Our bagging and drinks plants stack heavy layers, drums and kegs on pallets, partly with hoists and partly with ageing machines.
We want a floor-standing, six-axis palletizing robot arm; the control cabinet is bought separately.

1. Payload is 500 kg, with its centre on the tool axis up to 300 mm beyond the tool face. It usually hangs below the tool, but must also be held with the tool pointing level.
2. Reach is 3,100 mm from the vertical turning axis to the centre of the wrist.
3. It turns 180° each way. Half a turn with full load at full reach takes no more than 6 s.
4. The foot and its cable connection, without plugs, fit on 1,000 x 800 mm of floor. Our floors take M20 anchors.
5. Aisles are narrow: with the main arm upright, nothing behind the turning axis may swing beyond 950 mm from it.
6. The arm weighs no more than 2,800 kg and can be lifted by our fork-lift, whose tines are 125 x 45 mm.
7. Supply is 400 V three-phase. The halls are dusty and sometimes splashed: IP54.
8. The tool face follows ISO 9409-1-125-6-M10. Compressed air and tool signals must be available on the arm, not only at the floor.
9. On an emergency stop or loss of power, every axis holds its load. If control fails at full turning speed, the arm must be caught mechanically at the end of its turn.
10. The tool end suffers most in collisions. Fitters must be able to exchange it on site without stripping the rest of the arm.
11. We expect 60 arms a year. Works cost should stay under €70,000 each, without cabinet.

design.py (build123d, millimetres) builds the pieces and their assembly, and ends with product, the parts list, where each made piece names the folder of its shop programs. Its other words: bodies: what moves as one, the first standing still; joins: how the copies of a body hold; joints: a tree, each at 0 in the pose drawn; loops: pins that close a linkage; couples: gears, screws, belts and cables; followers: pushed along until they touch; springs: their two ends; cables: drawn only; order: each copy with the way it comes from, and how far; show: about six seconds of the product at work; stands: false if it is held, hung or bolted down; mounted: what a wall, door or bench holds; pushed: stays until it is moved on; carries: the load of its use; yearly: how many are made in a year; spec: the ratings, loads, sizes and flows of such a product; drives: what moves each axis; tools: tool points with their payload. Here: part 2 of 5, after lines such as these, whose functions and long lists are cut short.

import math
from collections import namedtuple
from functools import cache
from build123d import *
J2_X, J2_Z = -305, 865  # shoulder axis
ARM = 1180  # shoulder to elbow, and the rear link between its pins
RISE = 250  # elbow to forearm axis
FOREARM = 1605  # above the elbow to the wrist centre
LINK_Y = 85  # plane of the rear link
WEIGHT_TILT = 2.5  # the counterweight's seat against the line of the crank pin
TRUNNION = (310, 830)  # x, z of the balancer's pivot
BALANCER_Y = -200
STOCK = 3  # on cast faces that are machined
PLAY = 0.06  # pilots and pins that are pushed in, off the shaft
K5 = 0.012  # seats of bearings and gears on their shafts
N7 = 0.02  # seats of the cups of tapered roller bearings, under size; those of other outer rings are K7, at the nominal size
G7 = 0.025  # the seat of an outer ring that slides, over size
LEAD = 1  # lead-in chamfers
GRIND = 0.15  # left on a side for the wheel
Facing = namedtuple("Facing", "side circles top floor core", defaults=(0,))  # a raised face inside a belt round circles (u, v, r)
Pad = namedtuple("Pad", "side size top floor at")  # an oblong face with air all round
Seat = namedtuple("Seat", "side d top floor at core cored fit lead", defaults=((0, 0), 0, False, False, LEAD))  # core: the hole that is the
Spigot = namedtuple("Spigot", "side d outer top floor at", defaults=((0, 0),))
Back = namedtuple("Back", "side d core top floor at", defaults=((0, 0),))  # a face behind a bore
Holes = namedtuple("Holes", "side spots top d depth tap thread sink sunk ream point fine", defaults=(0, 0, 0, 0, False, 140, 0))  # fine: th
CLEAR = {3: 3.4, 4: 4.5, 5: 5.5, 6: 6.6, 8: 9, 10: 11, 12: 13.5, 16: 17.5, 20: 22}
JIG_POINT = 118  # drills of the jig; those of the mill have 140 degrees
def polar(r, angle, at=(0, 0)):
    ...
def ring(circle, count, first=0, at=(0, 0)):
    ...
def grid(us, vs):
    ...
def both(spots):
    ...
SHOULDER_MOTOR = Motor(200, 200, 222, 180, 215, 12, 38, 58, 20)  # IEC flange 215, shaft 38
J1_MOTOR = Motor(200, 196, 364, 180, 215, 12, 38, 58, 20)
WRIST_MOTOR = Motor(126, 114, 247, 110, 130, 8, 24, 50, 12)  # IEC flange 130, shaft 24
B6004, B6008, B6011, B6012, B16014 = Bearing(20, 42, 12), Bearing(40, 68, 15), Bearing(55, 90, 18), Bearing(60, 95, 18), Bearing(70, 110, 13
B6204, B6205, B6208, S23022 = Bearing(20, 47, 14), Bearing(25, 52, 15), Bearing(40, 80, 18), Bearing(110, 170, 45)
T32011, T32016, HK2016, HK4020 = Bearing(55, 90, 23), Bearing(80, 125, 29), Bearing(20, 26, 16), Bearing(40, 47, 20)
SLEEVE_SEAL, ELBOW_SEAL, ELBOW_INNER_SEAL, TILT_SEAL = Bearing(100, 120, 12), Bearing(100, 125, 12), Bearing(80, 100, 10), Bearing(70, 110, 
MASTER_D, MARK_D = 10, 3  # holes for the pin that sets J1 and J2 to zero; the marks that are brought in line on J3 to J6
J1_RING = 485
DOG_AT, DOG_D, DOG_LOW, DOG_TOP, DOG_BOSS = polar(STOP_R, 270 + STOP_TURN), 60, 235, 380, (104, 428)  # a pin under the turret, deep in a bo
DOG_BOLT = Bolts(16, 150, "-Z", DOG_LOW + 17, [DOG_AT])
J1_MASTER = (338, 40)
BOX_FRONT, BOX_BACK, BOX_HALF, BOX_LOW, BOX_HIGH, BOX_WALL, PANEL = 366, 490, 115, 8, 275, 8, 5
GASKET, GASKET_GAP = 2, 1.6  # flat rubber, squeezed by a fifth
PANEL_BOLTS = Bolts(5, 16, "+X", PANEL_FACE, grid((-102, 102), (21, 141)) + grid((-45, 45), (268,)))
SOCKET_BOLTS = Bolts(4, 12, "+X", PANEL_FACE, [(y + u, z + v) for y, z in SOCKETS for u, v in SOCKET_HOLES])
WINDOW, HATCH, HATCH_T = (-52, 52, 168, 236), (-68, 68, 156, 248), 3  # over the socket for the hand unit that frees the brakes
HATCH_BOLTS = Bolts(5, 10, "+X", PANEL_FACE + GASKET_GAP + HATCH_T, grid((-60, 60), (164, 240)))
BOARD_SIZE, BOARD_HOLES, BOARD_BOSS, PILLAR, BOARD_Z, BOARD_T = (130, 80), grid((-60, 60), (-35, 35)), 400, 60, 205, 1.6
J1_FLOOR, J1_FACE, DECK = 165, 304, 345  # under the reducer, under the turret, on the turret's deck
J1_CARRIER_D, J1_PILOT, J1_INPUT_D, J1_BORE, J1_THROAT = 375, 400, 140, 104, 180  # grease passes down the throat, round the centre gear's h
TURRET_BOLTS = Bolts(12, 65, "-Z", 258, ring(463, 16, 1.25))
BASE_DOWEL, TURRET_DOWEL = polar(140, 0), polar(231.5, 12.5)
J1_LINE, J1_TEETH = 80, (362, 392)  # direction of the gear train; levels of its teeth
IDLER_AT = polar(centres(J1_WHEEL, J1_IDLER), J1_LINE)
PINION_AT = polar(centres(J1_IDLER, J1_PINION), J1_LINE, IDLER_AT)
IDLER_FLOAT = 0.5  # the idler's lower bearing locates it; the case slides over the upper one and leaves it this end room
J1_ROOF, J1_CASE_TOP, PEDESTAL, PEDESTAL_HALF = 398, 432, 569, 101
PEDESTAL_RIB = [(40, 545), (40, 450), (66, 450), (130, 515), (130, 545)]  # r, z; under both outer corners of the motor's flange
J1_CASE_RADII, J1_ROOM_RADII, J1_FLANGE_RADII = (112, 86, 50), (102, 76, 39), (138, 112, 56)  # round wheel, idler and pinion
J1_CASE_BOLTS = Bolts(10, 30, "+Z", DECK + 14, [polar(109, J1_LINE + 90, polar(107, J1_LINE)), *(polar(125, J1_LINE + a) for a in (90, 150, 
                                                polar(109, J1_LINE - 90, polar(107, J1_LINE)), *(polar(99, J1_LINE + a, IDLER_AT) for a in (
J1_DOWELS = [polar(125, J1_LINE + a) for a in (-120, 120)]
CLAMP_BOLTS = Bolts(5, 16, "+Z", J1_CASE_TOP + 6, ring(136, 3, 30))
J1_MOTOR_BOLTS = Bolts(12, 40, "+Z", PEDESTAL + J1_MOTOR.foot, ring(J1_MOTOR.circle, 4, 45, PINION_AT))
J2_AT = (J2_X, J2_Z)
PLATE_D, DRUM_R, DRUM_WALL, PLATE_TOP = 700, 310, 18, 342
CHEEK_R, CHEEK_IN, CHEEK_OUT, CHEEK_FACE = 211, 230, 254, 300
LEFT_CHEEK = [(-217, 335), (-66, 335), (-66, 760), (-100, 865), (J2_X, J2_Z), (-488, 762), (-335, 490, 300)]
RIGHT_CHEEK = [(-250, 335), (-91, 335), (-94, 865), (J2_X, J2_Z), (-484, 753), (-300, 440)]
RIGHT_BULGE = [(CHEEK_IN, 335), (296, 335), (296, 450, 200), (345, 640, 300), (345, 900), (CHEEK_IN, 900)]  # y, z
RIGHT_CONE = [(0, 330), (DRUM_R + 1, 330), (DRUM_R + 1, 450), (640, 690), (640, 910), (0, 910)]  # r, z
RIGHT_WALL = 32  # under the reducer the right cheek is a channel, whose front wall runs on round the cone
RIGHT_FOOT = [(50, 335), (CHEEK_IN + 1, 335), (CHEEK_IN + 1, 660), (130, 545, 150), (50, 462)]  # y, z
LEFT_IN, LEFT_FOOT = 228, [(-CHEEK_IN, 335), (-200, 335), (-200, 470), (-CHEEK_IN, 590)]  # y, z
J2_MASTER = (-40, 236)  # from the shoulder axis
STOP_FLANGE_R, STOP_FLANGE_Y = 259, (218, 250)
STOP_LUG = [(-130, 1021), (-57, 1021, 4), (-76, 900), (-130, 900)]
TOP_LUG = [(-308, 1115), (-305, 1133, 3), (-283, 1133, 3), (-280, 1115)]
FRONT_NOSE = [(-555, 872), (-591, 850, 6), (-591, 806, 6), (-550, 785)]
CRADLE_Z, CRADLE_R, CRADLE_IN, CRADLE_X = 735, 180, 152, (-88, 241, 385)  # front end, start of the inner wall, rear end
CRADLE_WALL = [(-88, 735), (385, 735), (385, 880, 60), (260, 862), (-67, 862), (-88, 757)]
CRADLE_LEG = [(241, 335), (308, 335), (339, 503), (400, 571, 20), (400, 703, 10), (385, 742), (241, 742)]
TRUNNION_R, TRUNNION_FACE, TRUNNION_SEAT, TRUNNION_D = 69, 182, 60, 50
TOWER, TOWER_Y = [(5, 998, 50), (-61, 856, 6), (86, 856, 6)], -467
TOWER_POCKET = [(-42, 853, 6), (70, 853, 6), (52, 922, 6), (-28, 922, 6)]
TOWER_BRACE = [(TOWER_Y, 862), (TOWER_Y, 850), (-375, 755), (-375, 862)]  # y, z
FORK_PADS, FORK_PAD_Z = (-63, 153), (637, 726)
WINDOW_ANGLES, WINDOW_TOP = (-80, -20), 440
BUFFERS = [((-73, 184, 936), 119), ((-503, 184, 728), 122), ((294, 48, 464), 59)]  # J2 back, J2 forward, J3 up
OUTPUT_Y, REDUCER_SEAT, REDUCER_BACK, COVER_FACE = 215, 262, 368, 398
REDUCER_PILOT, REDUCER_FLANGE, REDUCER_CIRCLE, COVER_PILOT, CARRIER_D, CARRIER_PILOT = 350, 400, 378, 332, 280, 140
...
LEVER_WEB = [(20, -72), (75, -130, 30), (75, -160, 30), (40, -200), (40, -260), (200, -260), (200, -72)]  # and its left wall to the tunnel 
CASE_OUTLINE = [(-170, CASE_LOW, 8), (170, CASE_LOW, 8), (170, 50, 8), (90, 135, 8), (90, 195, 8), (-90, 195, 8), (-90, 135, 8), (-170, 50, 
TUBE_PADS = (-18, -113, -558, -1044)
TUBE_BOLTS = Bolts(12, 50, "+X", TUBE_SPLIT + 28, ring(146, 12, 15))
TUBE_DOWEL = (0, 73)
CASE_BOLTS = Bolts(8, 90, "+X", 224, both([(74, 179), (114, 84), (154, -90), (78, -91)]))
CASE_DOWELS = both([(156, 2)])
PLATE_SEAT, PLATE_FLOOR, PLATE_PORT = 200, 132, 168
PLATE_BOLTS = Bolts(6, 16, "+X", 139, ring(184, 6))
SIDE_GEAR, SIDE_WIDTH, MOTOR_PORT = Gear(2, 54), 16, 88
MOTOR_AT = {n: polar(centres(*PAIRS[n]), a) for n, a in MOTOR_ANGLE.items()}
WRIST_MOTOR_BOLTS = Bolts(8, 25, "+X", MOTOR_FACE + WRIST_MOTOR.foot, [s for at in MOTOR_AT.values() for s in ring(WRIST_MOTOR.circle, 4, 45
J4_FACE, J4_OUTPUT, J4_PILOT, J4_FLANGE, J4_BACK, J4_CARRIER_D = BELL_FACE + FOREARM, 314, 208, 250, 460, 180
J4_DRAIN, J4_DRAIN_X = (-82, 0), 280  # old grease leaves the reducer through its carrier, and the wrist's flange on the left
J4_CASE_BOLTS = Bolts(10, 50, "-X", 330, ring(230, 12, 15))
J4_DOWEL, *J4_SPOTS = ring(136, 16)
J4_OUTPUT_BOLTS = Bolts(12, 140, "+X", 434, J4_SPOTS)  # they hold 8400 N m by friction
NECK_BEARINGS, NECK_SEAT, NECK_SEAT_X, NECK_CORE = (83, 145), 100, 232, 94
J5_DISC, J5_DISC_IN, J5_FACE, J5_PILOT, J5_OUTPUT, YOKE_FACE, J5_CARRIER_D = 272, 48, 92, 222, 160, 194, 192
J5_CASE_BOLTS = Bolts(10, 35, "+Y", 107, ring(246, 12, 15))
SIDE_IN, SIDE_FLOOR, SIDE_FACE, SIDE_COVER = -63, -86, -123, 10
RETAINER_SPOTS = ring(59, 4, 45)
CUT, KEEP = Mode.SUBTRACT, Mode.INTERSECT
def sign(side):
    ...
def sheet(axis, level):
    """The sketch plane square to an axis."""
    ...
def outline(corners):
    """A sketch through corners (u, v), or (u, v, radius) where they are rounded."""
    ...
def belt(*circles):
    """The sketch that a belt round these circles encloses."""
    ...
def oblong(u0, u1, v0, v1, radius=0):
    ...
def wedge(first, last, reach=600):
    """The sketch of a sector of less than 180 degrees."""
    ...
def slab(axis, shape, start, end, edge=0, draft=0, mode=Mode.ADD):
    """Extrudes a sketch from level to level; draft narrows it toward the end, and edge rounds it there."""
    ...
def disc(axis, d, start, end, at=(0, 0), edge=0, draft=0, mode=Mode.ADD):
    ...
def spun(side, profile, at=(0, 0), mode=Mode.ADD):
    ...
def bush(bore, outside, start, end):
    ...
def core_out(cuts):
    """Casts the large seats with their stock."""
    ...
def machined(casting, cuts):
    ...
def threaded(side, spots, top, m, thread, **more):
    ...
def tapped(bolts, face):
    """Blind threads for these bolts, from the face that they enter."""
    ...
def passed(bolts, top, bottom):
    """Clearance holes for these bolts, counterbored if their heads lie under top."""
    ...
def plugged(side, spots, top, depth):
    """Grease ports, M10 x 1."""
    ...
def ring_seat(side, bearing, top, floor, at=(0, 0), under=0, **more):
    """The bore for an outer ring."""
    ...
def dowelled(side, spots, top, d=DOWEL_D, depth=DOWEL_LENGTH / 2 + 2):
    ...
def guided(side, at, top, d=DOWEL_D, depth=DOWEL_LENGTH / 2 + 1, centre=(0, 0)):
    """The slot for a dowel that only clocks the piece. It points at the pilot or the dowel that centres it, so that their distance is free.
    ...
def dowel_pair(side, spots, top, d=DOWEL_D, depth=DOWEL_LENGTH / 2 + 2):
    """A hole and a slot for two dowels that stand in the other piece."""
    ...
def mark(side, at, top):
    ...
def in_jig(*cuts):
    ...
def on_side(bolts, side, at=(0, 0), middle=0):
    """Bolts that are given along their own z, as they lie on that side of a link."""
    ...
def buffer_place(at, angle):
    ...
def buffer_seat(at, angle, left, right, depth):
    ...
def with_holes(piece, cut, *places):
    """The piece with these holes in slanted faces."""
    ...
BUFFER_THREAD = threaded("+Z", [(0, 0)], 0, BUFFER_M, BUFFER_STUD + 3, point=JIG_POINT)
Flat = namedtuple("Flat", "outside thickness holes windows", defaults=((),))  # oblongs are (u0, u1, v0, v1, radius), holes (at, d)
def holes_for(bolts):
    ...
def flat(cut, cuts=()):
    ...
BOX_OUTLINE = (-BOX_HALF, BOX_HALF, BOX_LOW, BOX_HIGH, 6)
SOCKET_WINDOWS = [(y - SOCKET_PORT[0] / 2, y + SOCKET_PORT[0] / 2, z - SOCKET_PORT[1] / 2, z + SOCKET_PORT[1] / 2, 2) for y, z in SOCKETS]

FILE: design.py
BOX_PANEL = Flat(BOX_OUTLINE, PANEL, holes_for(PANEL_BOLTS) + holes_for(SOCKET_BOLTS), [(*WINDOW, 6), *SOCKET_WINDOWS])
BOX_PANEL_CUTS = [threaded("+Z", HATCH_BOLTS.spots, PANEL, HATCH_BOLTS.m, PANEL + 2, point=JIG_POINT)]
PANEL_GASKET = Flat(BOX_OUTLINE, GASKET, holes_for(PANEL_BOLTS), [(-93, 93, BOX_LOW + 12, BOX_HIGH - 16, 8)])
HATCH_PLATE = Flat((*HATCH, 6), HATCH_T, holes_for(HATCH_BOLTS))
HATCH_GASKET = HATCH_PLATE._replace(thickness=GASKET, windows=[(*WINDOW, 6)])


def make_box_panel():
    return flat(BOX_PANEL, BOX_PANEL_CUTS)


def make_panel_gasket():
    return flat(PANEL_GASKET)


def make_hatch():
    return flat(HATCH_PLATE)


def make_hatch_gasket():
    return flat(HATCH_GASKET)


def make_service_board():
    with BuildPart() as board:
        with BuildSketch():
            Rectangle(*BOARD_SIZE)
            with Locations(*BOARD_HOLES):
                Circle(1.6, mode=CUT)
        extrude(amount=BOARD_T)
    return board.part


# ================================================================ turret
def gear_train(radii):
    wheel, idler, pinion = [(*at, r) for at, r in zip(((0, 0), IDLER_AT, PINION_AT), radii)]
    return [wheel, idler, pinion, idler]


def bearing_seat(side, bearing, top, at, play=0, end_room=0):
    """A blind seat whose shoulder touches only the outer ring."""
    floor = top - sign(side) * (bearing.width + end_room)
    return [ring_seat(side, bearing, top, floor, at, -play), Seat(side, bearing.outside - 8, floor, floor - sign(side) * 2, at)]


def cover_spots(side):
    """The cover screws lie where a driver passes the arm and the crank."""
    return [(u, -sign(side) * v) for u, v in (COVER_BOLTS.spots[k] for k in COVER_HOLES[side])]


def on_cheek(spots, side):
    """The places on the turret of spots that are given about a shoulder reducer, whose x points down."""
    return [(J2_X - sign(side) * v, J2_Z - u) for u, v in spots]


def cheek_cuts(side):
    way, (x, z) = sign(side), TRUNNION
    face = BALANCER_Y + way * TRUNNION_FACE
    return [
        Seat(side, 2 * CHEEK_R + 4, way * (CHEEK_FACE + STOCK if way < 0 else 346), way * CHEEK_FACE, J2_AT, REDUCER_FLANGE - 2 * STOCK, cored=way > 0),
        Seat(side, REDUCER_FLANGE + 1, way * CHEEK_FACE, way * REDUCER_SEAT, J2_AT, REDUCER_PILOT - 2 * STOCK, cored=True),
        Seat(side, REDUCER_PILOT, way * REDUCER_SEAT, way * (STOP_FLANGE_Y[0] - 1), J2_AT, REDUCER_PILOT - 2 * STOCK, cored=True, fit=True),
        Back(side, REDUCER_FLANGE - 2, REDUCER_PILOT, way * COVER_BOLTS.level, way * (STOP_FLANGE_Y[0] - 1), J2_AT),
        tapped(on_side(REDUCER_BOLTS, side)._replace(spots=on_cheek(REDUCER_BOLTS.spots, side)), way * REDUCER_SEAT),
        Holes(side, on_cheek(cover_spots(side), side), way * REDUCER_SEAT, CLEAR[8], REDUCER_SEAT - COVER_BOLTS.level + 1),
        Facing(side, [(x, z, TRUNNION_R)], face + way * STOCK, face, TRUNNION_SEAT - 2 * STOCK),
        Seat(side, TRUNNION_SEAT, face, BALANCER_Y + way * (CRADLE_IN - 1), TRUNNION, TRUNNION_SEAT - 2 * STOCK, cored=True, fit=True),
        tapped(on_side(TRUNNION_BOLTS, side, TRUNNION, BALANCER_Y), face),
    ]


TURRET_CUTS = [
    Facing("-Z", [(0, 0, J1_RING / 2 + 5)], J1_FACE - STOCK, J1_FACE, J1_PILOT - 2 * STOCK),
    Seat("-Z", J1_PILOT, J1_FACE, J1_FACE + 9, core=J1_PILOT - 2 * STOCK, fit=True),
    tapped(TURRET_BOLTS, J1_FACE),
    guided("-Z", TURRET_DOWEL, J1_FACE),
    Facing("+Z", gear_train(J1_FLANGE_RADII), DECK + STOCK, DECK),
    *bearing_seat("+Z", B6205, DECK, IDLER_AT),
    *bearing_seat("+Z", B6205, DECK, PINION_AT),
    dowelled("+Z", J1_DOWELS, DECK, 8, 14),
    *cheek_cuts("-Y"),
    *cheek_cuts("+Y"),
]
PLATE_LOW, PLATE_RIM, FORK_PAD_Y = J1_FACE + 1, 332, BALANCER_Y - CRADLE_R - 5
DOG_CUTS = [Seat("-Z", DOG_D, PLATE_LOW, DOG_TOP, DOG_AT, DOG_D - 2 * STOCK, cored=True, fit=True)]
TURRET_JIG = in_jig(
    tapped(J1_CASE_BOLTS, DECK),
    tapped(DOG_BOLT, DOG_TOP),
    dowelled("+Z", [J1_MASTER], PLATE_RIM, MASTER_D, PLATE_RIM - PLATE_LOW + 2),
    dowelled("+Y", [(J2_X + J2_MASTER[0], J2_Z + J2_MASTER[1])], STOP_FLANGE_Y[1], MASTER_D, STOP_FLANGE_Y[1] - STOP_FLANGE_Y[0] + 2),
    threaded("-Y", grid(FORK_PADS, FORK_PAD_Z), FORK_PAD_Y, 16, 22),  # for a transport bracket
    threaded("-Y", [TOWER[0][:2]], TOWER_Y - 6, 20, 36),  # for a swivel eye
)


def drum(first, last, top):
    """A stretch of the turret's round wall."""
    with BuildPart(mode=Mode.PRIVATE) as wall:
        r = DRUM_R - DRUM_WALL
        spun("Z", [(r - 8, 335), (DRUM_R + 8, 335), (DRUM_R, 350, 12), (DRUM_R, top, 4), (r, top, 4), (r, 350, 12)])
        slab("Z", wedge(first, last), 330, top + 1, mode=KEEP)
    return wall.part


def cradle():
    """The trough for the balancer, on its wall with the window."""
    (front, inner, rear), out = CRADLE_X, BALANCER_Y - CRADLE_R
    axis = (BALANCER_Y, CRADLE_Z)
    with BuildPart(mode=Mode.PRIVATE) as trough:
        disc("X", 2 * CRADLE_R, front, rear, axis, edge=6)
        slab("Z", oblong(-100, 400, -400, 0), CRADLE_Z, 1000, mode=CUT)
        slab("Z", oblong(-100, inner, BALANCER_Y + 10, 0), 500, 1000, mode=CUT)
        add(drum(-102, -2, CRADLE_Z - 20))
        with BuildPart(mode=CUT):
            slab("Z", wedge(*WINDOW_ANGLES), PLATE_TOP + 6, WINDOW_TOP)
            fillet([e for e in edges() if e.length > 590 and e.center().Z > 400], 16)
        slab("Y", outline(CRADLE_LEG), BALANCER_Y + CRADLE_IN + 2, 0, edge=6)
        for x in FORK_PADS:
            slab("Y", belt(*((x, z, 22) for z in FORK_PAD_Z)), -290, FORK_PAD_Y, edge=3)
        slab("X", outline([(out + 2, 640), (out + 2, 612), (-306, 335), (-240, 335), (-240, 640)]), -78, -52)  # ribs
        loft([sheet("Z", z) * oblong(*size).face() for z, size in ((335, (-25, 62, -326, -296)), (575, (40, 56, -368, -296)), (700, (42, 54, out + 2, -296)))], ruled=True)
        disc("X", 2 * CRADLE_IN, front + 22, 420, axis, mode=CUT)
        slab("Z", oblong(-100, front + 22, -CHEEK_IN, -100), 590, 800, mode=CUT)
        slab("Y", outline(CRADLE_WALL), BALANCER_Y - CRADLE_IN, out)
        slab("Y", outline([(inner, 730), (rear, 730), (rear, 880, 60), (inner, 880, 60)]), BALANCER_Y + CRADLE_IN, BALANCER_Y + CRADLE_R - 2)
        for way in (-1, 1):
            disc("Y", 2 * TRUNNION_R, BALANCER_Y + way * CRADLE_IN, BALANCER_Y + way * (TRUNNION_FACE + STOCK), TRUNNION)
        slab("Y", belt(*TOWER), BALANCER_Y - CRADLE_IN - 8, TOWER_Y, edge=4)  # lifting tower
        disc("Y", 2 * TOWER[0][2] - 2, TOWER_Y + 10, TOWER_Y - 6, TOWER[0][:2], edge=2)
        slab("Y", outline(TOWER_POCKET), TOWER_Y - 1, TOWER_Y + 40, edge=4, mode=CUT)
        slab("Y", belt((*TOWER[0][:2], 28), (-24, 888, 10), (50, 888, 10)), BALANCER_Y - CRADLE_IN, TOWER_Y + 58, edge=4, mode=CUT)
        disc("Y", 2 * TOWER[0][2] - 2, BALANCER_Y - CRADLE_IN - 20, BALANCER_Y - CRADLE_IN - 2, TOWER[0][:2], edge=2)
        slab("X", outline(TOWER_BRACE), -66, -46)
        with BuildPart():
            slab("X", outline(TOWER_BRACE), 60, 220)
            slab("Z", outline([(68, TOWER_Y + 1), (90, TOWER_Y + 1), (200, -375), (68, -375)]), 750, 861, mode=KEEP)
    return trough.part


def right_cheek():
    with BuildPart(mode=Mode.PRIVATE) as hollow:
        slab("Y", outline([(RIGHT_CHEEK[1][0] - RIGHT_WALL, 300), (RIGHT_CHEEK[1][0] - RIGHT_WALL, 730, 14), (-215, 625, 60), (-450, 625), (-450, 300)]), 0, 350)
        slab("X", outline([(0, 300), (296 - RIGHT_WALL, 300), (296 - RIGHT_WALL, 450, 200), (345 - RIGHT_WALL - 24, 700), (0, 700)]), -600, 0, mode=KEEP)
        spun("Z", [(0, 300), (DRUM_R - RIGHT_WALL, 300), (DRUM_R - RIGHT_WALL, 470, 80), (590, 700), (0, 700)], mode=KEEP)
        slab("Y", outline([(0, 300), (0, 700), (-405, 700), (-272, 470), (-272, 300)]), 0, 350, mode=KEEP)
    with BuildPart(mode=Mode.PRIVATE) as cheek:
        slab("X", outline(RIGHT_BULGE), -600, 0)
        slab("X", outline(RIGHT_FOOT), -600, 0)
        slab("Y", outline(RIGHT_CHEEK), 0, 350, mode=KEEP)
        spun("Z", RIGHT_CONE, mode=KEEP)
        add(hollow.part, mode=CUT)
        slab("Z", belt(*gear_train([r + 8 for r in J1_FLANGE_RADII])), 300, 700, mode=CUT)
        slab("Z", oblong(-200, 0, 0, 130), 300, 700, mode=CUT)
        disc("Y", 2 * CHEEK_R, CHEEK_IN, CHEEK_FACE + STOCK, J2_AT)
        with BuildPart():
            disc("Y", 2 * STOP_FLANGE_R, *STOP_FLANGE_Y, J2_AT, edge=4)
            slab("Y", outline([(-92, 1200), (-92, 700), (-440, 715), (-600, 735), (-600, 1200)]), 200, 260, mode=KEEP)
        slab("Y", outline(STOP_LUG), STOP_FLANGE_Y[0] - 1, STOP_FLANGE_Y[1] - 4)
        for lug in (TOP_LUG, FRONT_NOSE):
            slab("Y", outline(lug), STOP_FLANGE_Y[0] + 2, STOP_FLANGE_Y[1] - 4)
        slab("Z", oblong(J2_X - 22, J2_X + 22, STOP_FLANGE_Y[1] - 5, CHEEK_FACE - 6, 3), J2_Z + CHEEK_R - 6, J2_Z + CHEEK_R + 6, edge=2)  # pad
    return cheek.part


@cache
def turret_casting():
    with BuildPart() as turret:
        r, seat = PLATE_D / 2, J1_RING / 2 + 5
        spun("Z", [(J1_THROAT / 2, J1_FACE + 9), (J1_PILOT / 2 - STOCK, J1_FACE + 9), (J1_PILOT / 2 - STOCK, J1_FACE - STOCK), (seat, J1_FACE - STOCK), (seat, PLATE_LOW),
                   (r, PLATE_LOW, 3), (r, PLATE_RIM, 4), (DRUM_R + 22, PLATE_RIM), (DRUM_R + 12, PLATE_TOP), (J1_THROAT / 2, PLATE_TOP)])
        slab("Z", belt(*gear_train(J1_FLANGE_RADII)), 335, DECK + STOCK)
        disc("Z", J1_THROAT, 320, 360, mode=CUT)
        add(drum(128, 230, 470))
        add(drum(-3, 61, 436))
        slab("Y", outline(LEFT_CHEEK), -LEFT_IN, -CHEEK_OUT, edge=5)
        with BuildPart():
            slab("X", outline(LEFT_FOOT), -400, LEFT_CHEEK[1][0] - 5)
            slab("Y", outline(LEFT_CHEEK), -CHEEK_OUT, -150, mode=KEEP)
        disc("Y", 2 * CHEEK_R, -LEFT_IN + 1, -CHEEK_FACE - STOCK, J2_AT)
        disc("Y", REDUCER_FLANGE - 4, -CHEEK_IN, -STOP_FLANGE_Y[0], J2_AT)
        disc("Y", 24, -CHEEK_IN - 5, -CHEEK_OUT - 8, (J2_X, 610), edge=2)
        add(right_cheek())
        add(cradle())
        with BuildPart():  # the dog's boss, inside the round wall
            disc("Z", DOG_BOSS[0], 335, DOG_BOSS[1], DOG_AT, edge=8)
            disc("Z", 2 * DRUM_R - 4, 330, 440, mode=KEEP)
        with BuildPart():  # seats of the buffers
            for seat, size in zip(BUFFERS, ((-32, 58, 46), (-32, 58, 38), (-32, 32, 44))):
                buffer_seat(*seat, *size)
            slab("Y", oblong(-56, 0, 800, 1000), 100, 300, mode=CUT)
            x, y, z = BUFFERS[2][0]
            slab("Z", oblong(x - 44, x + 8, y - 30, y + 30, 6), 335, z - 20)
        core_out(TURRET_CUTS + DOG_CUTS)
    return turret.part

def make_turret():
    return with_holes(machined(turret_casting(), TURRET_CUTS + DOG_CUTS + TURRET_JIG), BUFFER_THREAD, *(buffer_place(*seat) for seat in BUFFERS))


PINION_BEARING_Z = PEDESTAL - 7 - B6011.width
J1_PLUGS = [polar(86, J1_LINE + way * 100) for way in (-1, 1)]  # grease goes in here, and out at the drain under the reducer
J1_CASE_CUTS = [
    Facing("-Z", gear_train(J1_FLANGE_RADII), DECK - STOCK, DECK, 2 * J1_ROOM_RADII[0]),
    *bearing_seat("-Z", B6205, J1_ROOF, IDLER_AT, G7, IDLER_FLOAT),
    *dowel_pair("-Z", J1_DOWELS, DECK, 8, 15),
    Holes("-Z", J1_CASE_BOLTS.spots, DECK, CLEAR[10], J1_CASE_BOLTS.level - DECK + 1),
    Pad("+Z", (2 * PEDESTAL_HALF,) * 2, PEDESTAL + STOCK, PEDESTAL, PINION_AT),
    Seat("+Z", J1_MOTOR.pilot, PEDESTAL, PEDESTAL - 5, PINION_AT, 2 * J1_ROOM_RADII[2], fit=True),
    ring_seat("+Z", B6011, PEDESTAL - 5, PINION_BEARING_Z, PINION_AT, core=2 * J1_ROOM_RADII[2] - 2),
    tapped(J1_MOTOR_BOLTS, PEDESTAL),
    Seat("+Z", SLEEVE_SEAL.outside, J1_CASE_TOP, J1_CASE_TOP - SLEEVE_SEAL.width, core=J1_BORE, fit=True),
    plugged("+Z", J1_PLUGS, J1_CASE_TOP, 36),
    tapped(CLAMP_BOLTS, J1_CASE_TOP),
]


@cache
def j1_gear_case_casting():
    (x, y), tube = PINION_AT, J1_CASE_RADII[2]
    with BuildPart(mode=Mode.PRIVATE) as rib:
        slab("Y", outline(PEDESTAL_RIB), -7, 7)
    with BuildPart() as case:
        slab("Z", belt(*gear_train(J1_FLANGE_RADII)), DECK - STOCK, J1_CASE_BOLTS.level, edge=2)
        slab("Z", belt(*gear_train(J1_CASE_RADII)), DECK, J1_CASE_TOP - 10, edge=8)
        disc("Z", 2 * J1_CASE_RADII[0] - 22, J1_ROOF, J1_CASE_TOP, edge=4)
        spun("Z", [(0, 400), (tube - 1, 400), (tube - 1, 505, 20), (80, 528, 8), (84, 545), (0, 545)], PINION_AT)
        slab("Z", oblong(x - PEDESTAL_HALF, x + PEDESTAL_HALF, y - PEDESTAL_HALF, y + PEDESTAL_HALF, 12), PEDESTAL + STOCK, 539, edge=4)
        add([rib.part.moved(Pos(x, y) * Rot(0, 0, angle)) for angle in (45, 135)])
        slab("Z", belt(*gear_train(J1_ROOM_RADII)), DECK - 5, J1_ROOF, edge=4, mode=CUT)
        disc("Z", J1_BORE, J1_ROOF - 5, J1_CASE_TOP + 1, mode=CUT)
        disc("Z", 2 * J1_ROOM_RADII[2] - 2, J1_ROOF - 10, PEDESTAL + 5, PINION_AT, mode=CUT)
    return case.part


def make_j1_gear_case():
    return machined(j1_gear_case_casting(), J1_CASE_CUTS)


COVER_PLUGS = both([(124, 0)])  # grease goes in here, through the reducer, and out at the plug in its carrier
COVER_CUTS = [
    Facing("-Z", [(0, 0, CHEEK_R)], CHEEK_FACE - STOCK, CHEEK_FACE, 2 * COVER_ROOM[-1][0] - 2),
    Seat("-Z", COVER_PILOT, CHEEK_FACE, CHEEK_FACE + 8, core=2 * COVER_ROOM[-1][0] - 2, fit=True),
    *(Seat("-Z", 21, CHEEK_FACE, CHEEK_FACE + 13, at) for at in REDUCER_BOLTS.spots),
    Facing("+Z", [(0, 0, 152)], COVER_FACE + STOCK, COVER_FACE, 2 * COVER_ROOM[0][0]),
    Seat("+Z", SHOULDER_MOTOR.pilot, COVER_FACE, COVER_FACE - 5, core=2 * COVER_ROOM[0][0], fit=True),
    tapped(SHOULDER_MOTOR_BOLTS, COVER_FACE),
    plugged("+Z", COVER_PLUGS, COVER_FACE, 30),
]


def cover_cuts(side):
    return [*COVER_CUTS, tapped(COVER_BOLTS._replace(spots=cover_spots(side)), CHEEK_FACE)]


def cover_casting(outside):
    with BuildPart() as cover:
        spun("Z", outside + COVER_ROOM)
    return cover.part


LEFT_COVER_CUTS, RIGHT_COVER_CUTS = cover_cuts("-Y"), cover_cuts("+Y")


def make_left_cover():
    return machined(cover_casting(LEFT_COVER), LEFT_COVER_CUTS)


def make_right_cover():
    return machined(cover_casting(RIGHT_COVER), RIGHT_COVER_CUTS)


# ================================================================ lower arm
def ear_cuts(side):
    way, at = sign(side), (0, ARM)
    return [
        Facing(side, [(*at, EAR_D / 2)], way * (EAR_FACE + STOCK), way * EAR_FACE, JOURNAL_D - 2 * STOCK),
        Seat(side, JOURNAL_FLANGE + 1, way * EAR_FACE, way * JOURNAL_SEAT, at, JOURNAL_D - 2 * STOCK),
        Seat(side, JOURNAL_D, way * JOURNAL_SEAT, way * (FORK_GAP - 1), at, JOURNAL_D - 2 * STOCK, cored=True, fit=True),
        tapped(on_side(JOURNAL_BOLTS, side, at), way * JOURNAL_SEAT),
    ]


def output_cuts(side, turn=0):
    """The face that is bolted to a shoulder reducer."""
    way = sign(side)
    return [
        Facing(side, [(0, 0, CARRIER_D / 2 + 5)], way * (OUTPUT_Y + STOCK), way * OUTPUT_Y, 60),
        Seat(side, CARRIER_PILOT, way * OUTPUT_Y, way * (OUTPUT_Y - 6), core=60, fit=True),
        tapped(on_side(OUTPUT_BOLTS, side)._replace(spots=ring(OUTPUT_CIRCLE, 12, 15 + turn)), way * OUTPUT_Y),
        guided(side, polar(OUTPUT_DOWEL[0], 270 + turn), way * OUTPUT_Y),
    ]


THROW_FACE, CRANK_BOSS, CRANK_BOSS_IN, STOP_PAD_Y = BALANCER_Y + 12.5, 220, SMALL_HUB_IN - 3, 205
ARM_CUTS = [
    *output_cuts("-Y"),
    Facing("-Y", [(*THROW_AT, 24)], THROW_FACE - STOCK, THROW_FACE),
    Seat("-Y", THROW_PIN_D, THROW_FACE, LUG_Y[1] + 1, THROW_AT, THROW_PIN_D - 2 * STOCK, cored=True, fit=True),
    *ear_cuts("-Y"),
    Facing("+Y", [(0, 0, CRANK_BOSS / 2)], SMALL_HUB_FACE + STOCK, SMALL_HUB_FACE, S23022.outside - 2 * STOCK),
    Seat("+Y", THROW_HEAD + 4, LUG_Y[1], LUG_Y[1] - 2, THROW_AT, THROW_PIN_D),
    ring_seat("+Y", S23022, SMALL_HUB_FACE, CRANK_BOSS_IN - 1, core=S23022.outside - 2 * STOCK, cored=True),  # no shoulder: the ring finds its place as the reducers are bolted up
    *ear_cuts("+Y"),
]
ARM_JIG = in_jig(
    dowelled("+Y", [J2_MASTER], STOP_PAD_Y, MASTER_D, 16),
    mark("+Z", (0, -FORK_GAP - 8), ARM + EAR_D / 2),
    threaded("+X", grid((-50, 50), (539, 639)), ARM_BACK + 7, 8, 12),  # for the user's cable clamps
    threaded("+X", grid((0,), (955, 980)), ARM_BACK + 4, 6, 10),
    threaded("+X", both([(73, 282)]), ARM_BACK + 6, 10, 12),
)


def arm_body(wall, low, high):
    """The box of the lower arm: its side view and its view from behind, one cut by the other."""
    back, front = ARM_BACK - wall, ARM_FRONT + wall
    waves = [c for z in SCALLOPS for c in ((back, z - SCALLOP_HALF, 45), (back - SCALLOP_DEPTH, z, 50), (back, z + SCALLOP_HALF, 45))]
    side = [(front, 0), (back, 0), *waves, (back, ARM + 20), (front + 52, ARM + 20), (front, 967, 300)]
    behind = [(y - wall, z) for y, z in ARM_RIGHT] + [(y + wall, z) for y, z in ARM_LEFT[::-1]]
    with BuildPart(mode=Mode.PRIVATE) as box:
        slab("Y", outline(side), -250, 250)
        slab("X", outline([(y, z, 150) if 60 < z < ARM else (y, z) for y, z in behind]), -200, 100, mode=KEEP)
        slab("Z", oblong(-200, 100, -250, 250), low, high, mode=KEEP)
        fillet([e for e in box.edges() if abs(e.start_point().Z - e.end_point().Z) > 0.01], ARM_EDGE - wall / 4)
    return box.part


@cache
def lower_arm_casting():
    with BuildPart() as arm:
        add(arm_body(0, 62, ARM - 2))
        slab("X", oblong(HUB_IN, SMALL_HUB_IN, 0, ARM_FLOOR, 30), -200, 100, mode=CUT)
        slab("Y", outline(ARM_HEEL), HUB_IN + 12, SMALL_HUB_IN - 12, mode=CUT)
        for way in (-1, 1):
            disc("Y", EAR_D, way * (FORK_GAP - 5), way * (EAR_FACE + STOCK), (0, ARM))
        slab("X", oblong(-FORK_GAP, FORK_GAP, ARM_NOTCH, 1400, 18), -200, 100, mode=CUT)
        add(arm_body(ARM_WALL, ARM_FLOOR + 20, ARM_NOTCH - 20), mode=CUT)
        disc("Y", HUB_D, HUB_IN - 1, -OUTPUT_Y + 6, edge=5)
        disc("Y", CARRIER_D + 10, HUB_IN - 5, -OUTPUT_Y - STOCK)
        disc("Y", SMALL_HUB_D, ARM_RIGHT[0][0] - 1, SMALL_HUB_IN + 1, edge=5)
        disc("Y", CRANK_BOSS, CRANK_BOSS_IN, SMALL_HUB_FACE + STOCK)
        slab("Y", outline(ARM_WEB), HUB_IN - 3, -189)
        slab("Y", outline(ARM_WEB), SMALL_HUB_IN + 7, ARM_RIGHT[0][0] - 3)
        slab("Y", belt((60, -24, 100), (*THROW_AT, 42)), *LUG_Y, edge=5)  # balancer lug
        slab("Y", belt((60, -24, 78), (120, -48, 45)), LUG_Y[1] + 1, HUB_IN - 1, mode=CUT)
        disc("Y", 48, LUG_Y[0] + 5, THROW_FACE - STOCK, THROW_AT)
        slab("Y", outline(STOP_PAD), 140, STOP_PAD_Y, edge=3)
        slab("X", oblong(-75, 75, 511, 667, 8), ARM_BACK - 12, ARM_BACK + 7, edge=3)  # pads for the user's cable clamps
        slab("X", oblong(-22, 22, 942, 993, 5), ARM_BACK - 5, ARM_BACK + 4, edge=2)
        for at, d in (((-73, 282), 46), ((73, 282), 46), ((142, 892), 42)):
            disc("X", d, ARM_BACK - 13, ARM_BACK + 6, at, edge=2)
        disc("Y", 60, -230, -100, mode=CUT)
        for z in (ARM_FLOOR, ARM_NOTCH - 20):
            disc("Z", ARM_PORT, z - 5, z + 25, ARM_PORT_AT, mode=CUT)
        core_out(ARM_CUTS)
    return arm.part


def make_lower_arm():
    return machined(lower_arm_casting(), ARM_CUTS + ARM_JIG)


# ================================================================ crank, counterweight and rear link
def fork_cuts(side, at):
    way = sign(side)
    face = LINK_Y + way * FORK_FACE
    return [Facing(side, [(*at, FORK_BOSS / 2)], face + way * STOCK, face, PIN_SEAT - 2 * STOCK),
            Seat(side, PIN_SEAT, face, LINK_Y + way * (FORK_SLOT - 1), at, PIN_SEAT - 2 * STOCK, cored=True, fit=True)]


FORK_EYE = bush(0, FORK_BOSS, LINK_Y - FORK_FACE - STOCK, LINK_Y + FORK_FACE + STOCK)
CRANK_SHOULDER = SMALL_HUB_FACE
CRANK_CUTS = [
    *output_cuts("+Y", WEIGHT_TILT),
    *fork_cuts("+Y", CRANK_PIN),
    Spigot("-Y", S23022.bore + N7, S23022.bore + 40, CRANK_SHOULDER - S23022.width, CRANK_SHOULDER),
    *fork_cuts("-Y", CRANK_PIN),
    Pad("+Z", (TONGUE_PAD[1] - TONGUE_PAD[0], 100), TONGUE_TOP + STOCK, TONGUE_TOP, (sum(TONGUE_PAD) / 2, LINK_Y)),
    dowelled("+Z", WEIGHT_DOWELS, TONGUE_TOP),
    passed(WEIGHT_BOLTS, TONGUE_LOW - 1, TONGUE_TOP + STOCK),
]


@cache
def crank_casting():
    with BuildPart() as crank:
        slab("Y", outline(CRANK_SIDE), LINK_Y - FORK_HALF, LINK_Y + FORK_HALF, edge=5)
        disc("Y", 2 * CRANK_NECK[0] + 2, 0, CRANK_DISC_IN, mode=CUT)
        with BuildPart():  # the neck, with a blend into the hub; both its ends run out toward the hub
            (inner, outer), (first, last) = CRANK_NECK, NECK_ANGLES
            spun("Y", [(inner, LINK_Y - FORK_HALF + 2), (outer, LINK_Y - FORK_HALF + 2, 6), (outer, OUTPUT_Y - 10, 6), (inner - 12, OUTPUT_Y - 10), (inner - 12, CRANK_DISC_IN - 1), (inner, CRANK_DISC_IN - 1, 8)])
            slab("Y", outline([(0, 0), *(polar(600, a) for a in (first, (first + last) / 2, last))]), 0, 220, mode=KEEP)
            slab("Z", outline([(120, 20), (-90, CRANK_DISC_IN), (-90, 20)]), -220, 0, mode=CUT)
            slab("X", outline(CRANK_RUN_OUT), 0, 220, mode=CUT)
            slab("Y", outline(CRANK_RELIEF), 0, CRANK_DISC_IN - 3, edge=12, mode=CUT)
        disc("Y", CRANK_DISC, CRANK_DISC_IN, OUTPUT_Y - 6, edge=5)
        slab("Y", belt((*polar(CRANK_NECK[1] - 62, NECK_ANGLES[1] - 12), 60), (0, 0, CRANK_DISC / 2 - 3)), CRANK_DISC_IN - 3, OUTPUT_Y - 12, edge=5)  # leads the neck's upper end into the hub
        disc("Y", CARRIER_D + 10, CRANK_DISC_IN + 5, OUTPUT_Y + STOCK)
        disc("Y", S23022.bore + 16, CRANK_DISC_IN + 5, CRANK_SHOULDER - STOCK)
        disc("Y", S23022.bore + 2 * STOCK, CRANK_DISC_IN, CRANK_SHOULDER - S23022.width)
        spun("Y", FORK_EYE, CRANK_PIN)
        slab("Z", oblong(*TONGUE_PAD, LINK_Y - 50, LINK_Y + 50, 8), 70, TONGUE_TOP + STOCK)
        slab("Z", oblong(210, 745, LINK_Y - FORK_SLOT, LINK_Y + FORK_SLOT, 20), -200, 200, mode=CUT)  # the fork
        slab("Y", outline(FORK_RAMP), LINK_Y - FORK_SLOT, LINK_Y + FORK_SLOT, mode=CUT)
        buffer_seat(*CRANK_BUFFER, -32, 32, 36)
        slab("Y", outline([(172, -10, 10), (176, 88), (242, 112), (285, -10, 10)]), CRANK_BUFFER[0][1] - 30, CRANK_BUFFER[0][1] + 30)
        disc("Y", 60, 100, 230, mode=CUT)
        core_out(CRANK_CUTS)
    return crank.part


def make_crank():
    return with_holes(machined(crank_casting(), CRANK_CUTS), BUFFER_THREAD, buffer_place(*CRANK_BUFFER))


WEIGHT_LUGS = [(992, LINK_Y - 145), (992, LINK_Y + 145)]
WEIGHT_CUTS = [
    Pad("-Z", (104, 92), TONGUE_TOP - STOCK, TONGUE_TOP, (866, LINK_Y)),
    tapped(WEIGHT_BOLTS, TONGUE_TOP),
    *dowel_pair("-Z", WEIGHT_DOWELS, TONGUE_TOP),
    threaded("+Z", WEIGHT_LUGS, WEIGHT_HIGH + 6, 16, 28),  # for lifting eyes
]
WEIGHT_JIG = in_jig(tapped(FILL_BOLTS, FILL_TOP))
FILL_CUTS = [passed(FILL_BOLTS._replace(level=FILL_BOLTS.level - FILL_LOW), 0, FILL_THICK)]


def fill_outline(play=0):
    """The mouth of the weight's pocket, or with play a plate in it."""
    with BuildSketch(mode=Mode.PRIVATE) as pocket:
        add(outline(FILL_PLAN))
        add(belt((WEIGHT_AXIS, 0, WEIGHT_R - WEIGHT_WALL)), mode=KEEP)
        fillet(vertices(), 12)
        if play:
            offset(amount=-play)
    return pocket.sketch


def weight_hollow():
    with BuildPart(mode=Mode.PRIVATE) as hollow:
        slab("Z", fill_outline(), WEIGHT_LOW - 1, WEIGHT_HIGH - 40, draft=0.5)
        slab("Y", outline(WEIGHT_ROOF), -400, 500, mode=KEEP)
        slab("Y", outline(SEAT_ROOM), LINK_Y - 30, LINK_Y + 30)
        slab("Y", outline(NOTCH_FLOOR), LINK_Y - 42, LINK_Y + 42, mode=CUT)
        for at in FILL_BOLTS.spots:
            disc("Z", FILL_BOSS, WEIGHT_HIGH - 40, FILL_TOP, at, draft=3, mode=CUT)
        slab("Z", oblong(740, 960, LINK_Y - 68, LINK_Y + 98, 12), WEIGHT_LOW - 1, TONGUE_TOP + 6, draft=1.5)  # for the crank's tongue
        slab("Z", oblong(814, 918, LINK_Y - 46, LINK_Y + 46, 8), TONGUE_TOP + 10, TONGUE_TOP - STOCK, draft=3, mode=CUT)
    return hollow.part


@cache
def counterweight_casting():
    left, right = WEIGHT_SIDES
    back = WEIGHT_AXIS + WEIGHT_R
    with BuildPart() as weight:
        with BuildSketch(Plane.XY.offset(WEIGHT_LOW)):
            add(outline([(WEIGHT_FRONT, right), *WEIGHT_STEP, (WEIGHT_WING, left), (1200, left), (1200, right)]))
            add(belt((WEIGHT_AXIS, 0, WEIGHT_R)), mode=KEEP)
            fillet(vertices(), 8)
        extrude(amount=WEIGHT_HIGH - WEIGHT_LOW, taper=1)
        slab("Y", outline([(back + 8, 60), (back - 14, 200, 900), (back - 56, WEIGHT_HIGH + 10), (1200, 400), (1200, 60)]), -400, 500, mode=CUT)
        slab("Y", outline([(WEIGHT_FRONT - 11, 309), (951, WEIGHT_HIGH), (951, 400), (WEIGHT_FRONT - 11, 400)]), -400, 500, mode=CUT)
        with BuildPart(mode=CUT):  # the groove
            loft([sheet("Z", z) * outline([(x, LINK_Y - w), (x, LINK_Y + w), (x + 60, LINK_Y + w + 30), (x + 60, LINK_Y - w - 30)]).face()
                  for z, x, w in ((72, back - 18, 12), (190, back - 28, 13), (WEIGHT_HIGH + 5, back - 72, 14))], ruled=True)
        with BuildPart(mode=CUT):
            slab("Z", oblong(740, 1060, LINK_Y - 28, LINK_Y + 28), WEIGHT_HIGH + 10, 80, draft=1.5)
            slab("Y", outline(WEIGHT_NOTCH), 0, 200, mode=KEEP)
        for at in WEIGHT_LUGS:
            disc("Z", 52, WEIGHT_HIGH - 20, WEIGHT_HIGH + 6, at, draft=3)
        add(weight_hollow(), mode=CUT)
    return weight.part


def make_counterweight():
    return machined(counterweight_casting(), WEIGHT_CUTS + WEIGHT_JIG)


def weight_plate_blank():
    with BuildPart() as plate:
        slab("Z", fill_outline(FILL_PLAY), 0, FILL_THICK)
    return plate.part


def make_weight_plate():
    return machined(weight_plate_blank(), FILL_CUTS)


LINK_SHOULDER = LINK_EYE_HALF - T32011.width


def link_cuts(stock=0):
    """stock: left in the cups' seats for grinding."""
    return [cut for side in ("+Y", "-Y") for at in ((0, 0), (0, ARM)) for cut in (
        Facing(side, [(*at, LINK_EYE / 2 - 2)], sign(side) * (LINK_EYE_HALF + 2), sign(side) * LINK_EYE_HALF),
        ring_seat(side, T32011, sign(side) * LINK_EYE_HALF, sign(side) * LINK_SHOULDER, at, N7 + 2 * stock, lead=LEAD - GRIND + stock),
        Seat(side, T32011.outside - 9, sign(side) * LINK_SHOULDER, -sign(side) * 0.5, at))]


@cache
def rear_link_casting():
    (inner, outer), (near, far), r = LINK_BOW, LINK_KNEES, LINK_EYE / 2
    with BuildPart() as link:
        with BuildSketch(Plane.XZ):
            add(outline([polar(r - 4, -26), (outer, far, 130), (outer, ARM - far, 130), polar(r - 4, 26, (0, ARM)),
                         polar(r - 4, 206, (0, ARM)), (inner, ARM - near, 130), (inner, near, 130), polar(r - 4, 154)]))
            with Locations((0, 0), (0, ARM)):
                Circle(r)
        extrude(amount=LINK_THICK / 2, both=True, taper=3)
        fillet([e for face in link.faces().filter_by(Plane.XZ) for e in face.edges()], LINK_EDGE)
        for way in (-1, 1):
            for at in ((0, 0), (0, ARM)):
                disc("Y", LINK_EYE - 2, way * 10, way * (LINK_EYE_HALF + 2), at, draft=3)
            disc("Y", 34, way * 10, way * (LINK_THICK / 2 + 3), (84, ARM - 168), draft=10)
    return link.part


def make_rear_link():
    return machined(rear_link_casting(), link_cuts())


# ================================================================ balancer barrel
def socket_cuts(side):
    way = sign(side)
    return [Facing(side, [(0, 0, 42)], way * (BARREL_BOSS + STOCK), way * BARREL_BOSS),
            Seat(side, BUSH_D, way * BARREL_BOSS, way * (BARREL_BOSS - BUSH_LENGTH), fit=True)]


BARREL_CUTS = [
    Facing("+X", [(0, 0, BARREL_D / 2)], BARREL_BACK + STOCK, BARREL_BACK, BARREL_MOUTH - 2 * STOCK),
    Seat("+X", BARREL_MOUTH, BARREL_BACK, BARREL_BACK - 30, core=BARREL_MOUTH - 2 * STOCK, fit=True),
    tapped(LID_BOLTS, BARREL_BACK),
    Seat("-X", ROD_BUSH_D, BARREL_FRONT, BARREL_FRONT + ROD_BUSH_LENGTH + 1, core=ROD_BUSH_D - 2 * STOCK, cored=True, fit=True),
    *socket_cuts("-Y"),
    *socket_cuts("+Y"),
]


def spring_seats(level, way, play):
    """The steps that centre the springs by their insides, as (r, level) from the outer one inward."""
    return [(s.outside / 2 - s.wire - play, level + way * (s.step + rise)) for s in SPRINGS.values() for rise in (0, SPRING_STEP)]


@cache
def barrel_casting():
    r, bore, mouth, hub = BARREL_D / 2, BARREL_BORE / 2, BARREL_MOUTH / 2 - STOCK, BARREL_FRONT + ROD_BUSH_LENGTH
    seats = spring_seats(BARREL_FLOOR, 1, 1.5)
    with BuildPart() as barrel:
        spun("X", [(20, BARREL_FRONT), (r - 16, BARREL_FRONT, 8), (r, BARREL_FRONT + 24, 12), (r, BARREL_BACK + STOCK), (mouth, BARREL_BACK + STOCK),
                   (mouth, BARREL_BACK - 20), (bore, BARREL_BACK - 32), (bore, BARREL_FLOOR, 3), *seats, (43, seats[-1][1], 4), (41, hub), (20, hub)])
        for way in (-1, 1):
            disc("Y", 84, way * (bore + 1), way * (BARREL_BOSS + STOCK))
        core_out(BARREL_CUTS)
    return barrel.part


def make_barrel():
    return machined(barrel_casting(), BARREL_CUTS)


# ================================================================ elbow housing, gear case and forearm
ELBOW_BEARING_Y = ELBOW_HALF - ELBOW_SEAL.width - T32016.width
ELBOW_SEAL_Y = ELBOW_BEARING_Y - 6 - ELBOW_INNER_SEAL.width  # grease goes in between this seal and the bearing
ELBOW_EXIT, ELBOW_PORT, ELBOW_BUSH = (-32, -146), 50, (155, 205)  # cable way: y and z, diameter, from x to x
ELBOW_PLUGS, ELBOW_PLUG_X = both([(ELBOW_BEARING_Y - 3, -RISE)]), -104
OUTLETS, OUTLET_M, OUTLET_PITCH, ELBOW_WALL = [(58, -142), (22, -136)], 16, 1.5, 15  # air and signals for the tool, in the right wall
ELBOW_CUTS = [
    *(cut for side, way in (("-Y", -1), ("+Y", 1)) for cut in (
        ring_seat(side, T32016, way * ELBOW_HALF, way * ELBOW_BEARING_Y, ELBOW_AT, N7, core=ELBOW_INNER_SEAL.outside - 2 * STOCK, cored=True),
        Seat(side, 115, way * ELBOW_BEARING_Y, way * (ELBOW_SEAL_Y + ELBOW_INNER_SEAL.width), ELBOW_AT, ELBOW_INNER_SEAL.outside - 2 * STOCK),
        Seat(side, ELBOW_INNER_SEAL.outside, way * (ELBOW_SEAL_Y + ELBOW_INNER_SEAL.width), way * (ELBOW_SEAL_Y - 3), ELBOW_AT, ELBOW_INNER_SEAL.outside - 2 * STOCK, fit=True),
        *fork_cuts(side, LEVER_PIN))),
    Pad("+X", (340, 300), CASE_SPLIT + STOCK, CASE_SPLIT, (0, 45)),
    Seat("+X", PLATE_SEAT, CASE_SPLIT, PLATE_FLOOR, core=PLATE_PORT, fit=True, lead=0),
    tapped(PLATE_BOLTS, PLATE_FLOOR),
    tapped(CASE_BOLTS, CASE_SPLIT),
    dowelled("+X", CASE_DOWELS, CASE_SPLIT, 8, 14),
    Facing("-X", [(0, 0, COLLAR_D / 2)], TUBE_SPLIT - STOCK, TUBE_SPLIT, TUBE_PORT),
    Seat("-X", TUBE_PILOT, TUBE_SPLIT, TUBE_SPLIT + 5, core=TUBE_PORT, fit=True),
    Holes("-X", TUBE_BOLTS.spots, TUBE_SPLIT + 5, CLEAR[12], 28),
    dowelled("-X", [TUBE_DOWEL], TUBE_SPLIT + 5),
    Back("-X", 168, TUBE_PORT, TUBE_BOLTS.level, TUBE_BOLTS.level + 6),
]
TUBE_PAD_TOP = 112


def pad_threads(places):
    """For the user's valves and clamps, and for lifting eyes."""
    return threaded("+Z", grid(places, (-38, 38)), TUBE_PAD_TOP, 10, 16)

ELBOW_JIG = in_jig(
    plugged("-X", ELBOW_PLUGS, ELBOW_PLUG_X, 16),
    Holes("-X", ELBOW_PLUGS, ELBOW_PLUG_X, 5, 50),
    Holes("+Y", OUTLETS, ELBOW_HALF, OUTLET_M - OUTLET_PITCH, ELBOW_WALL + 6, OUTLET_M, ELBOW_WALL + 3, fine=OUTLET_PITCH),
    pad_threads(TUBE_PADS[:2]),
    mark("-Y", (0, EAR_D / 2 + 5 - RISE), -ELBOW_HALF),
)


def tube_pad(x):
    slab("Z", belt((x, -38, 12), (x, 38, 12)), 80, TUBE_PAD_TOP, edge=2, draft=1.5)


@cache
def elbow_housing_casting():
    r = TUBE_D / 2
    with BuildPart() as housing:
        slab("Y", outline(ELBOW_SIDE), -ELBOW_HALF, ELBOW_HALF)
        disc("Y", 176, -ELBOW_HALF, ELBOW_HALF, ELBOW_AT)
        spun("X", [(0, CASE_FRONT + 5), (r - 0.5, CASE_FRONT + 5), (r - 0.5, -157, 10), (COLLAR_D / 2, -179, 3), (COLLAR_D / 2, TUBE_SPLIT - STOCK), (0, TUBE_SPLIT - STOCK)])
        slab("X", outline(CASE_OUTLINE), CASE_SPLIT + STOCK, CASE_FRONT, edge=4)
        slab("Y", outline([(CASE_FRONT + 2, 164), (58, 98), (CASE_FRONT + 2, 90)]), -9, 9)  # rib
        for x in TUBE_PADS[:2]:
            tube_pad(x)
        for way in (-1, 1):  # pads
            slab("Y", outline([(140, -205), (148, -212), (48, -331), (36, -326)]), way * 62, way * (ELBOW_HALF - 1))
        with BuildPart():
            slab("Y", outline(LEVER_SIDE), LINK_Y - FORK_HALF, LINK_Y + FORK_HALF, edge=4)
            spun("Y", FORK_EYE, LEVER_PIN)
            slab("Y", outline([(283, -230), (287, -254), (312, -261), (318, -240)]), LINK_Y + FORK_SLOT, LINK_Y + FORK_HALF - 5)
            slab("Z", outline([(90, 92), (250, LINK_Y + FORK_HALF + 1), (90, 160)]), -300, -100, mode=CUT)
            slab("Y", outline(LEVER_POCKET), 0, LINK_Y - FORK_HALF + 20, edge=4, mode=CUT)
            slab("Z", oblong(345, 600, LINK_Y - FORK_SLOT, LINK_Y + FORK_SLOT, 15), -400, 0, mode=CUT)
        slab("X", outline(LEVER_GUSSET), CASE_FRONT + 4, LEVER_ROOT + 50)
        slab("Y", outline(LEVER_RELIEF), 150, 20, mode=CUT)
        with BuildPart(mode=CUT):  # the hollow
            slab("Y", outline(ELBOW_ROOM), ELBOW_WALL - ELBOW_HALF, ELBOW_HALF - ELBOW_WALL)
            slab("Z", outline(LEVER_CORE), -212, -132)
            slab("Y", outline(LEVER_CHORD), 150, 8, mode=CUT)
            slab("Y", outline(LEVER_WEB), ELBOW_SEAL_Y, LEVER_CORE[0][1], mode=CUT)
            disc("X", TUNNEL_D, -150, 150, mode=CUT)
            spun("X", [(0, CASE_SPLIT + 5), (PLATE_PORT / 2, CASE_SPLIT + 5), (PLATE_PORT / 2, 115), (TUBE_BORE / 2, 108), (TUBE_BORE / 2, TUBE_BOLTS.level + STOCK),
                       (TUBE_PORT / 2, TUBE_BOLTS.level + STOCK), (TUBE_PORT / 2, TUBE_SPLIT - 5), (0, TUBE_SPLIT - 5)])
            for way in (-1, 1):
                disc("Y", 170, way * (ELBOW_SEAL_Y - 2), way * ELBOW_HALF, ELBOW_AT, mode=CUT)
            disc("Y", ELBOW_INNER_SEAL.outside - 2 * STOCK, -110, 110, ELBOW_AT)
            slab("Z", oblong(*ELBOW_WINDOW, 8), -360, -236)
            disc("X", ELBOW_PORT, 120, 240, ELBOW_EXIT)
        disc("Y", 24, ELBOW_WINDOW[2] - 5, ELBOW_WINDOW[3] + 5, (ELBOW_WINDOW[1], -251))  # a bead for the cables to bend over
        for at in ELBOW_PLUGS:
            disc("X", 22, -84, ELBOW_PLUG_X, at, edge=2)
        core_out(ELBOW_CUTS)
    return housing.part


def make_elbow_housing():
    return machined(elbow_housing_casting(), ELBOW_CUTS + ELBOW_JIG)


CASE_PLUGS, CASE_PLUG_X = [(-18, -88), (78, 58)], CASE_BACK + 3  # oil drain and filler
CASE_CUTS = [
    Pad("-X", (340, 306), CASE_SPLIT - 2, CASE_SPLIT, (0, 48)),
    Seat("-X", 44, CASE_ROOF, CASE_ROOF + 6),  # room for the end of the J6 shaft
    *dowel_pair("-X", CASE_DOWELS, CASE_SPLIT, 8, 14),
    *(Pad("+X", (WRIST_MOTOR.flange + 4,) * 2, MOTOR_FACE + 2, MOTOR_FACE, at) for at in MOTOR_AT.values()),
    *(Seat("+X", WRIST_MOTOR.pilot, MOTOR_FACE, MOTOR_FACE - 4, at, MOTOR_PORT - 3, fit=True) for at in MOTOR_AT.values()),
    tapped(WRIST_MOTOR_BOLTS, MOTOR_FACE),
    passed(CASE_BOLTS, MOTOR_FACE, CASE_SPLIT),
    plugged("+X", CASE_PLUGS, CASE_PLUG_X, 27),
]
CASE_ROOM = [(-60, -97, 20), (60, -97, 20), (68, -74, 6), (140, -74, 20), (140, 45, 20), (92, 62, 12), (58, 120, 12), (58, 180, 20), (-58, 180, 20), (-58, 120, 12), (-92, 62, 12), (-140, 45, 20), (-140, -74, 20), (-68, -74, 6)]


@cache
def wrist_gear_case_casting():
    half = WRIST_MOTOR.flange / 2 + 2
    with BuildPart() as case:
        slab("X", outline(CASE_OUTLINE), CASE_SPLIT - 2, CASE_BACK, edge=4, draft=1)
        for y, z in MOTOR_AT.values():
            slab("X", oblong(y - half, y + half, z - half, z + half, 8), CASE_BACK - 5, MOTOR_FACE + 2, draft=3)
        slab("X", oblong(-45, 45, 180, 200, 4), CASE_SPLIT - 2, CASE_BACK - 22, draft=1)  # pad on top
        for at in CASE_PLUGS:
            disc("X", 24, CASE_BACK - 3, CASE_PLUG_X, at, draft=5)
        slab("X", outline(CASE_ROOM), CASE_SPLIT - 3, CASE_ROOF, draft=1, mode=CUT)
        for at in MOTOR_AT.values():
            disc("X", MOTOR_PORT, CASE_ROOF - 1, MOTOR_FACE + 3, at, draft=2, mode=CUT)
    return case.part


def make_wrist_gear_case():
    return machined(wrist_gear_case_casting(), CASE_CUTS)


BELL_PLUG = (BELL_FACE + 29, 0)
TUBE_CUTS = [
    Facing("+X", [(0, 0, TUBE_PILOT / 2 + STOCK)], TUBE_SPLIT + 5 + STOCK, TUBE_SPLIT + 5, TUBE_PORT),
    Spigot("+X", TUBE_PILOT - 2 * PLAY, COLLAR_D + 4, TUBE_SPLIT + 5, TUBE_SPLIT - 0.2),
    tapped(TUBE_BOLTS, TUBE_SPLIT + 5),
    guided("+X", TUBE_DOWEL, TUBE_SPLIT + 5),
    Facing("-X", [(0, 0, BELL_D / 2)], BELL_FACE - STOCK, BELL_FACE, J4_PILOT - 2 * STOCK),
    Seat("-X", J4_PILOT, BELL_FACE, BELL_FACE + 52, core=J4_PILOT - 2 * STOCK, cored=True, fit=True),
    tapped(J4_CASE_BOLTS._replace(level=J4_CASE_BOLTS.level - FOREARM), BELL_FACE),
]
TUBE_JIG = in_jig(plugged("-Z", [BELL_PLUG], -BELL_D / 2 - 6, 42), pad_threads(TUBE_PADS[2:]), mark("+Z", (BELL_FACE + 6, 0), BELL_D / 2))


@cache
def forearm_tube_casting():
    r, bore, collar, bell, back = TUBE_D / 2, TUBE_BORE / 2, COLLAR_D / 2, BELL_D / 2, TUBE_SPLIT + 5 + STOCK
    with BuildPart() as tube:
        spun("X", [(TUBE_PORT / 2, back), (TUBE_PILOT / 2 + STOCK, back), (TUBE_PILOT / 2 + STOCK, TUBE_SPLIT + STOCK), (collar, TUBE_SPLIT + STOCK), (collar, -229, 2), (r, -231, 4),
                   (r, -654, 10), (collar, -678, 3), (collar, -723, 2), (r, -725, 4), (r, BELL_FACE + 100, 10), (bell, BELL_FACE + 46, 3), (bell, BELL_FACE - STOCK),
                   (J4_PILOT / 2 - STOCK, BELL_FACE - STOCK), (J4_PILOT / 2 - STOCK, BELL_FACE + BELL_ROOM), (bore, BELL_FACE + BELL_ROOM + 24), (bore, -720, 20), (bore + 8, -702, 20), (bore + 8, -685, 20), (bore, -660, 20), (bore, -240, 10), (TUBE_PORT / 2, -238)])
        for x in TUBE_PADS[2:]:
            tube_pad(x)
        disc("X", TUBE_BORE, -1100, -900, mode=CUT)
        disc("X", TUBE_BORE, -600, -500, mode=CUT)
        disc("Z", 26, -bell + 10, -bell - 6, BELL_PLUG, draft=3)
        core_out(TUBE_CUTS)
    return tube.part


def make_forearm_tube():
    return machined(forearm_tube_casting(), TUBE_CUTS + TUBE_JIG)


# ================================================================ wrist
NECK_PLUG, NECK_PLUG_Z, SIDE_PLUGS = (162, 0), 67, [(-54, -44), (-54, 44)]  # oil drains and fillers
TILT_SHOULDER = SIDE_FLOOR + B16014.width + TILT_SEAL.width + 0.5


def retainer_threads(at):
    return threaded("-Y", [(u + at[0], v + at[1]) for u, v in RETAINER_SPOTS], SIDE_FLOOR, 4, 10)


WRIST_CUTS = [
    Facing("+X", [(0, 0, 105)], J4_OUTPUT + STOCK, J4_OUTPUT, NECK_CORE),
    Seat("+X", NECK_SEAT, J4_OUTPUT, NECK_SEAT_X, core=NECK_CORE, fit=True),
    tapped(J4_OUTPUT_BOLTS, J4_OUTPUT),
    guided("+X", J4_DOWEL, J4_OUTPUT),
    Facing("+Y", [(0, 0, J5_DISC / 2)], J5_FACE + STOCK, J5_FACE, J5_PILOT - 2 * STOCK),
    Seat("+Y", J5_PILOT, J5_FACE, 59, core=88, cored=True, fit=True),
    tapped(J5_CASE_BOLTS, J5_FACE),
    Facing("-Y", [(0, 0, B16014.bore / 2 + STOCK)], SIDE_FLOOR - STOCK, SIDE_FLOOR),
    Spigot("-Y", B16014.bore + K5, B16014.bore + 38, SIDE_FLOOR, TILT_SHOULDER),
    ring_seat("-Y", B6204, SIDE_FLOOR, -38, core=B6204.outside - 2 * STOCK, cored=True),
    retainer_threads((0, 0)),
]
WRIST_JIG = in_jig(*(plugged(side, [NECK_PLUG], sign(side) * NECK_PLUG_Z, 22) for side in ("+Z", "-Z")),
                   plugged("-Y", [(J4_DRAIN_X, 0)], -105, 105 + J4_DRAIN[0] + 3), Holes("+X", [J4_DRAIN], J4_OUTPUT, 6, J4_OUTPUT - J4_DRAIN_X),
                   mark("+Z", (J4_OUTPUT - 6, 0), 105), mark("+Z", (0, J5_FACE - 6), J5_DISC / 2))
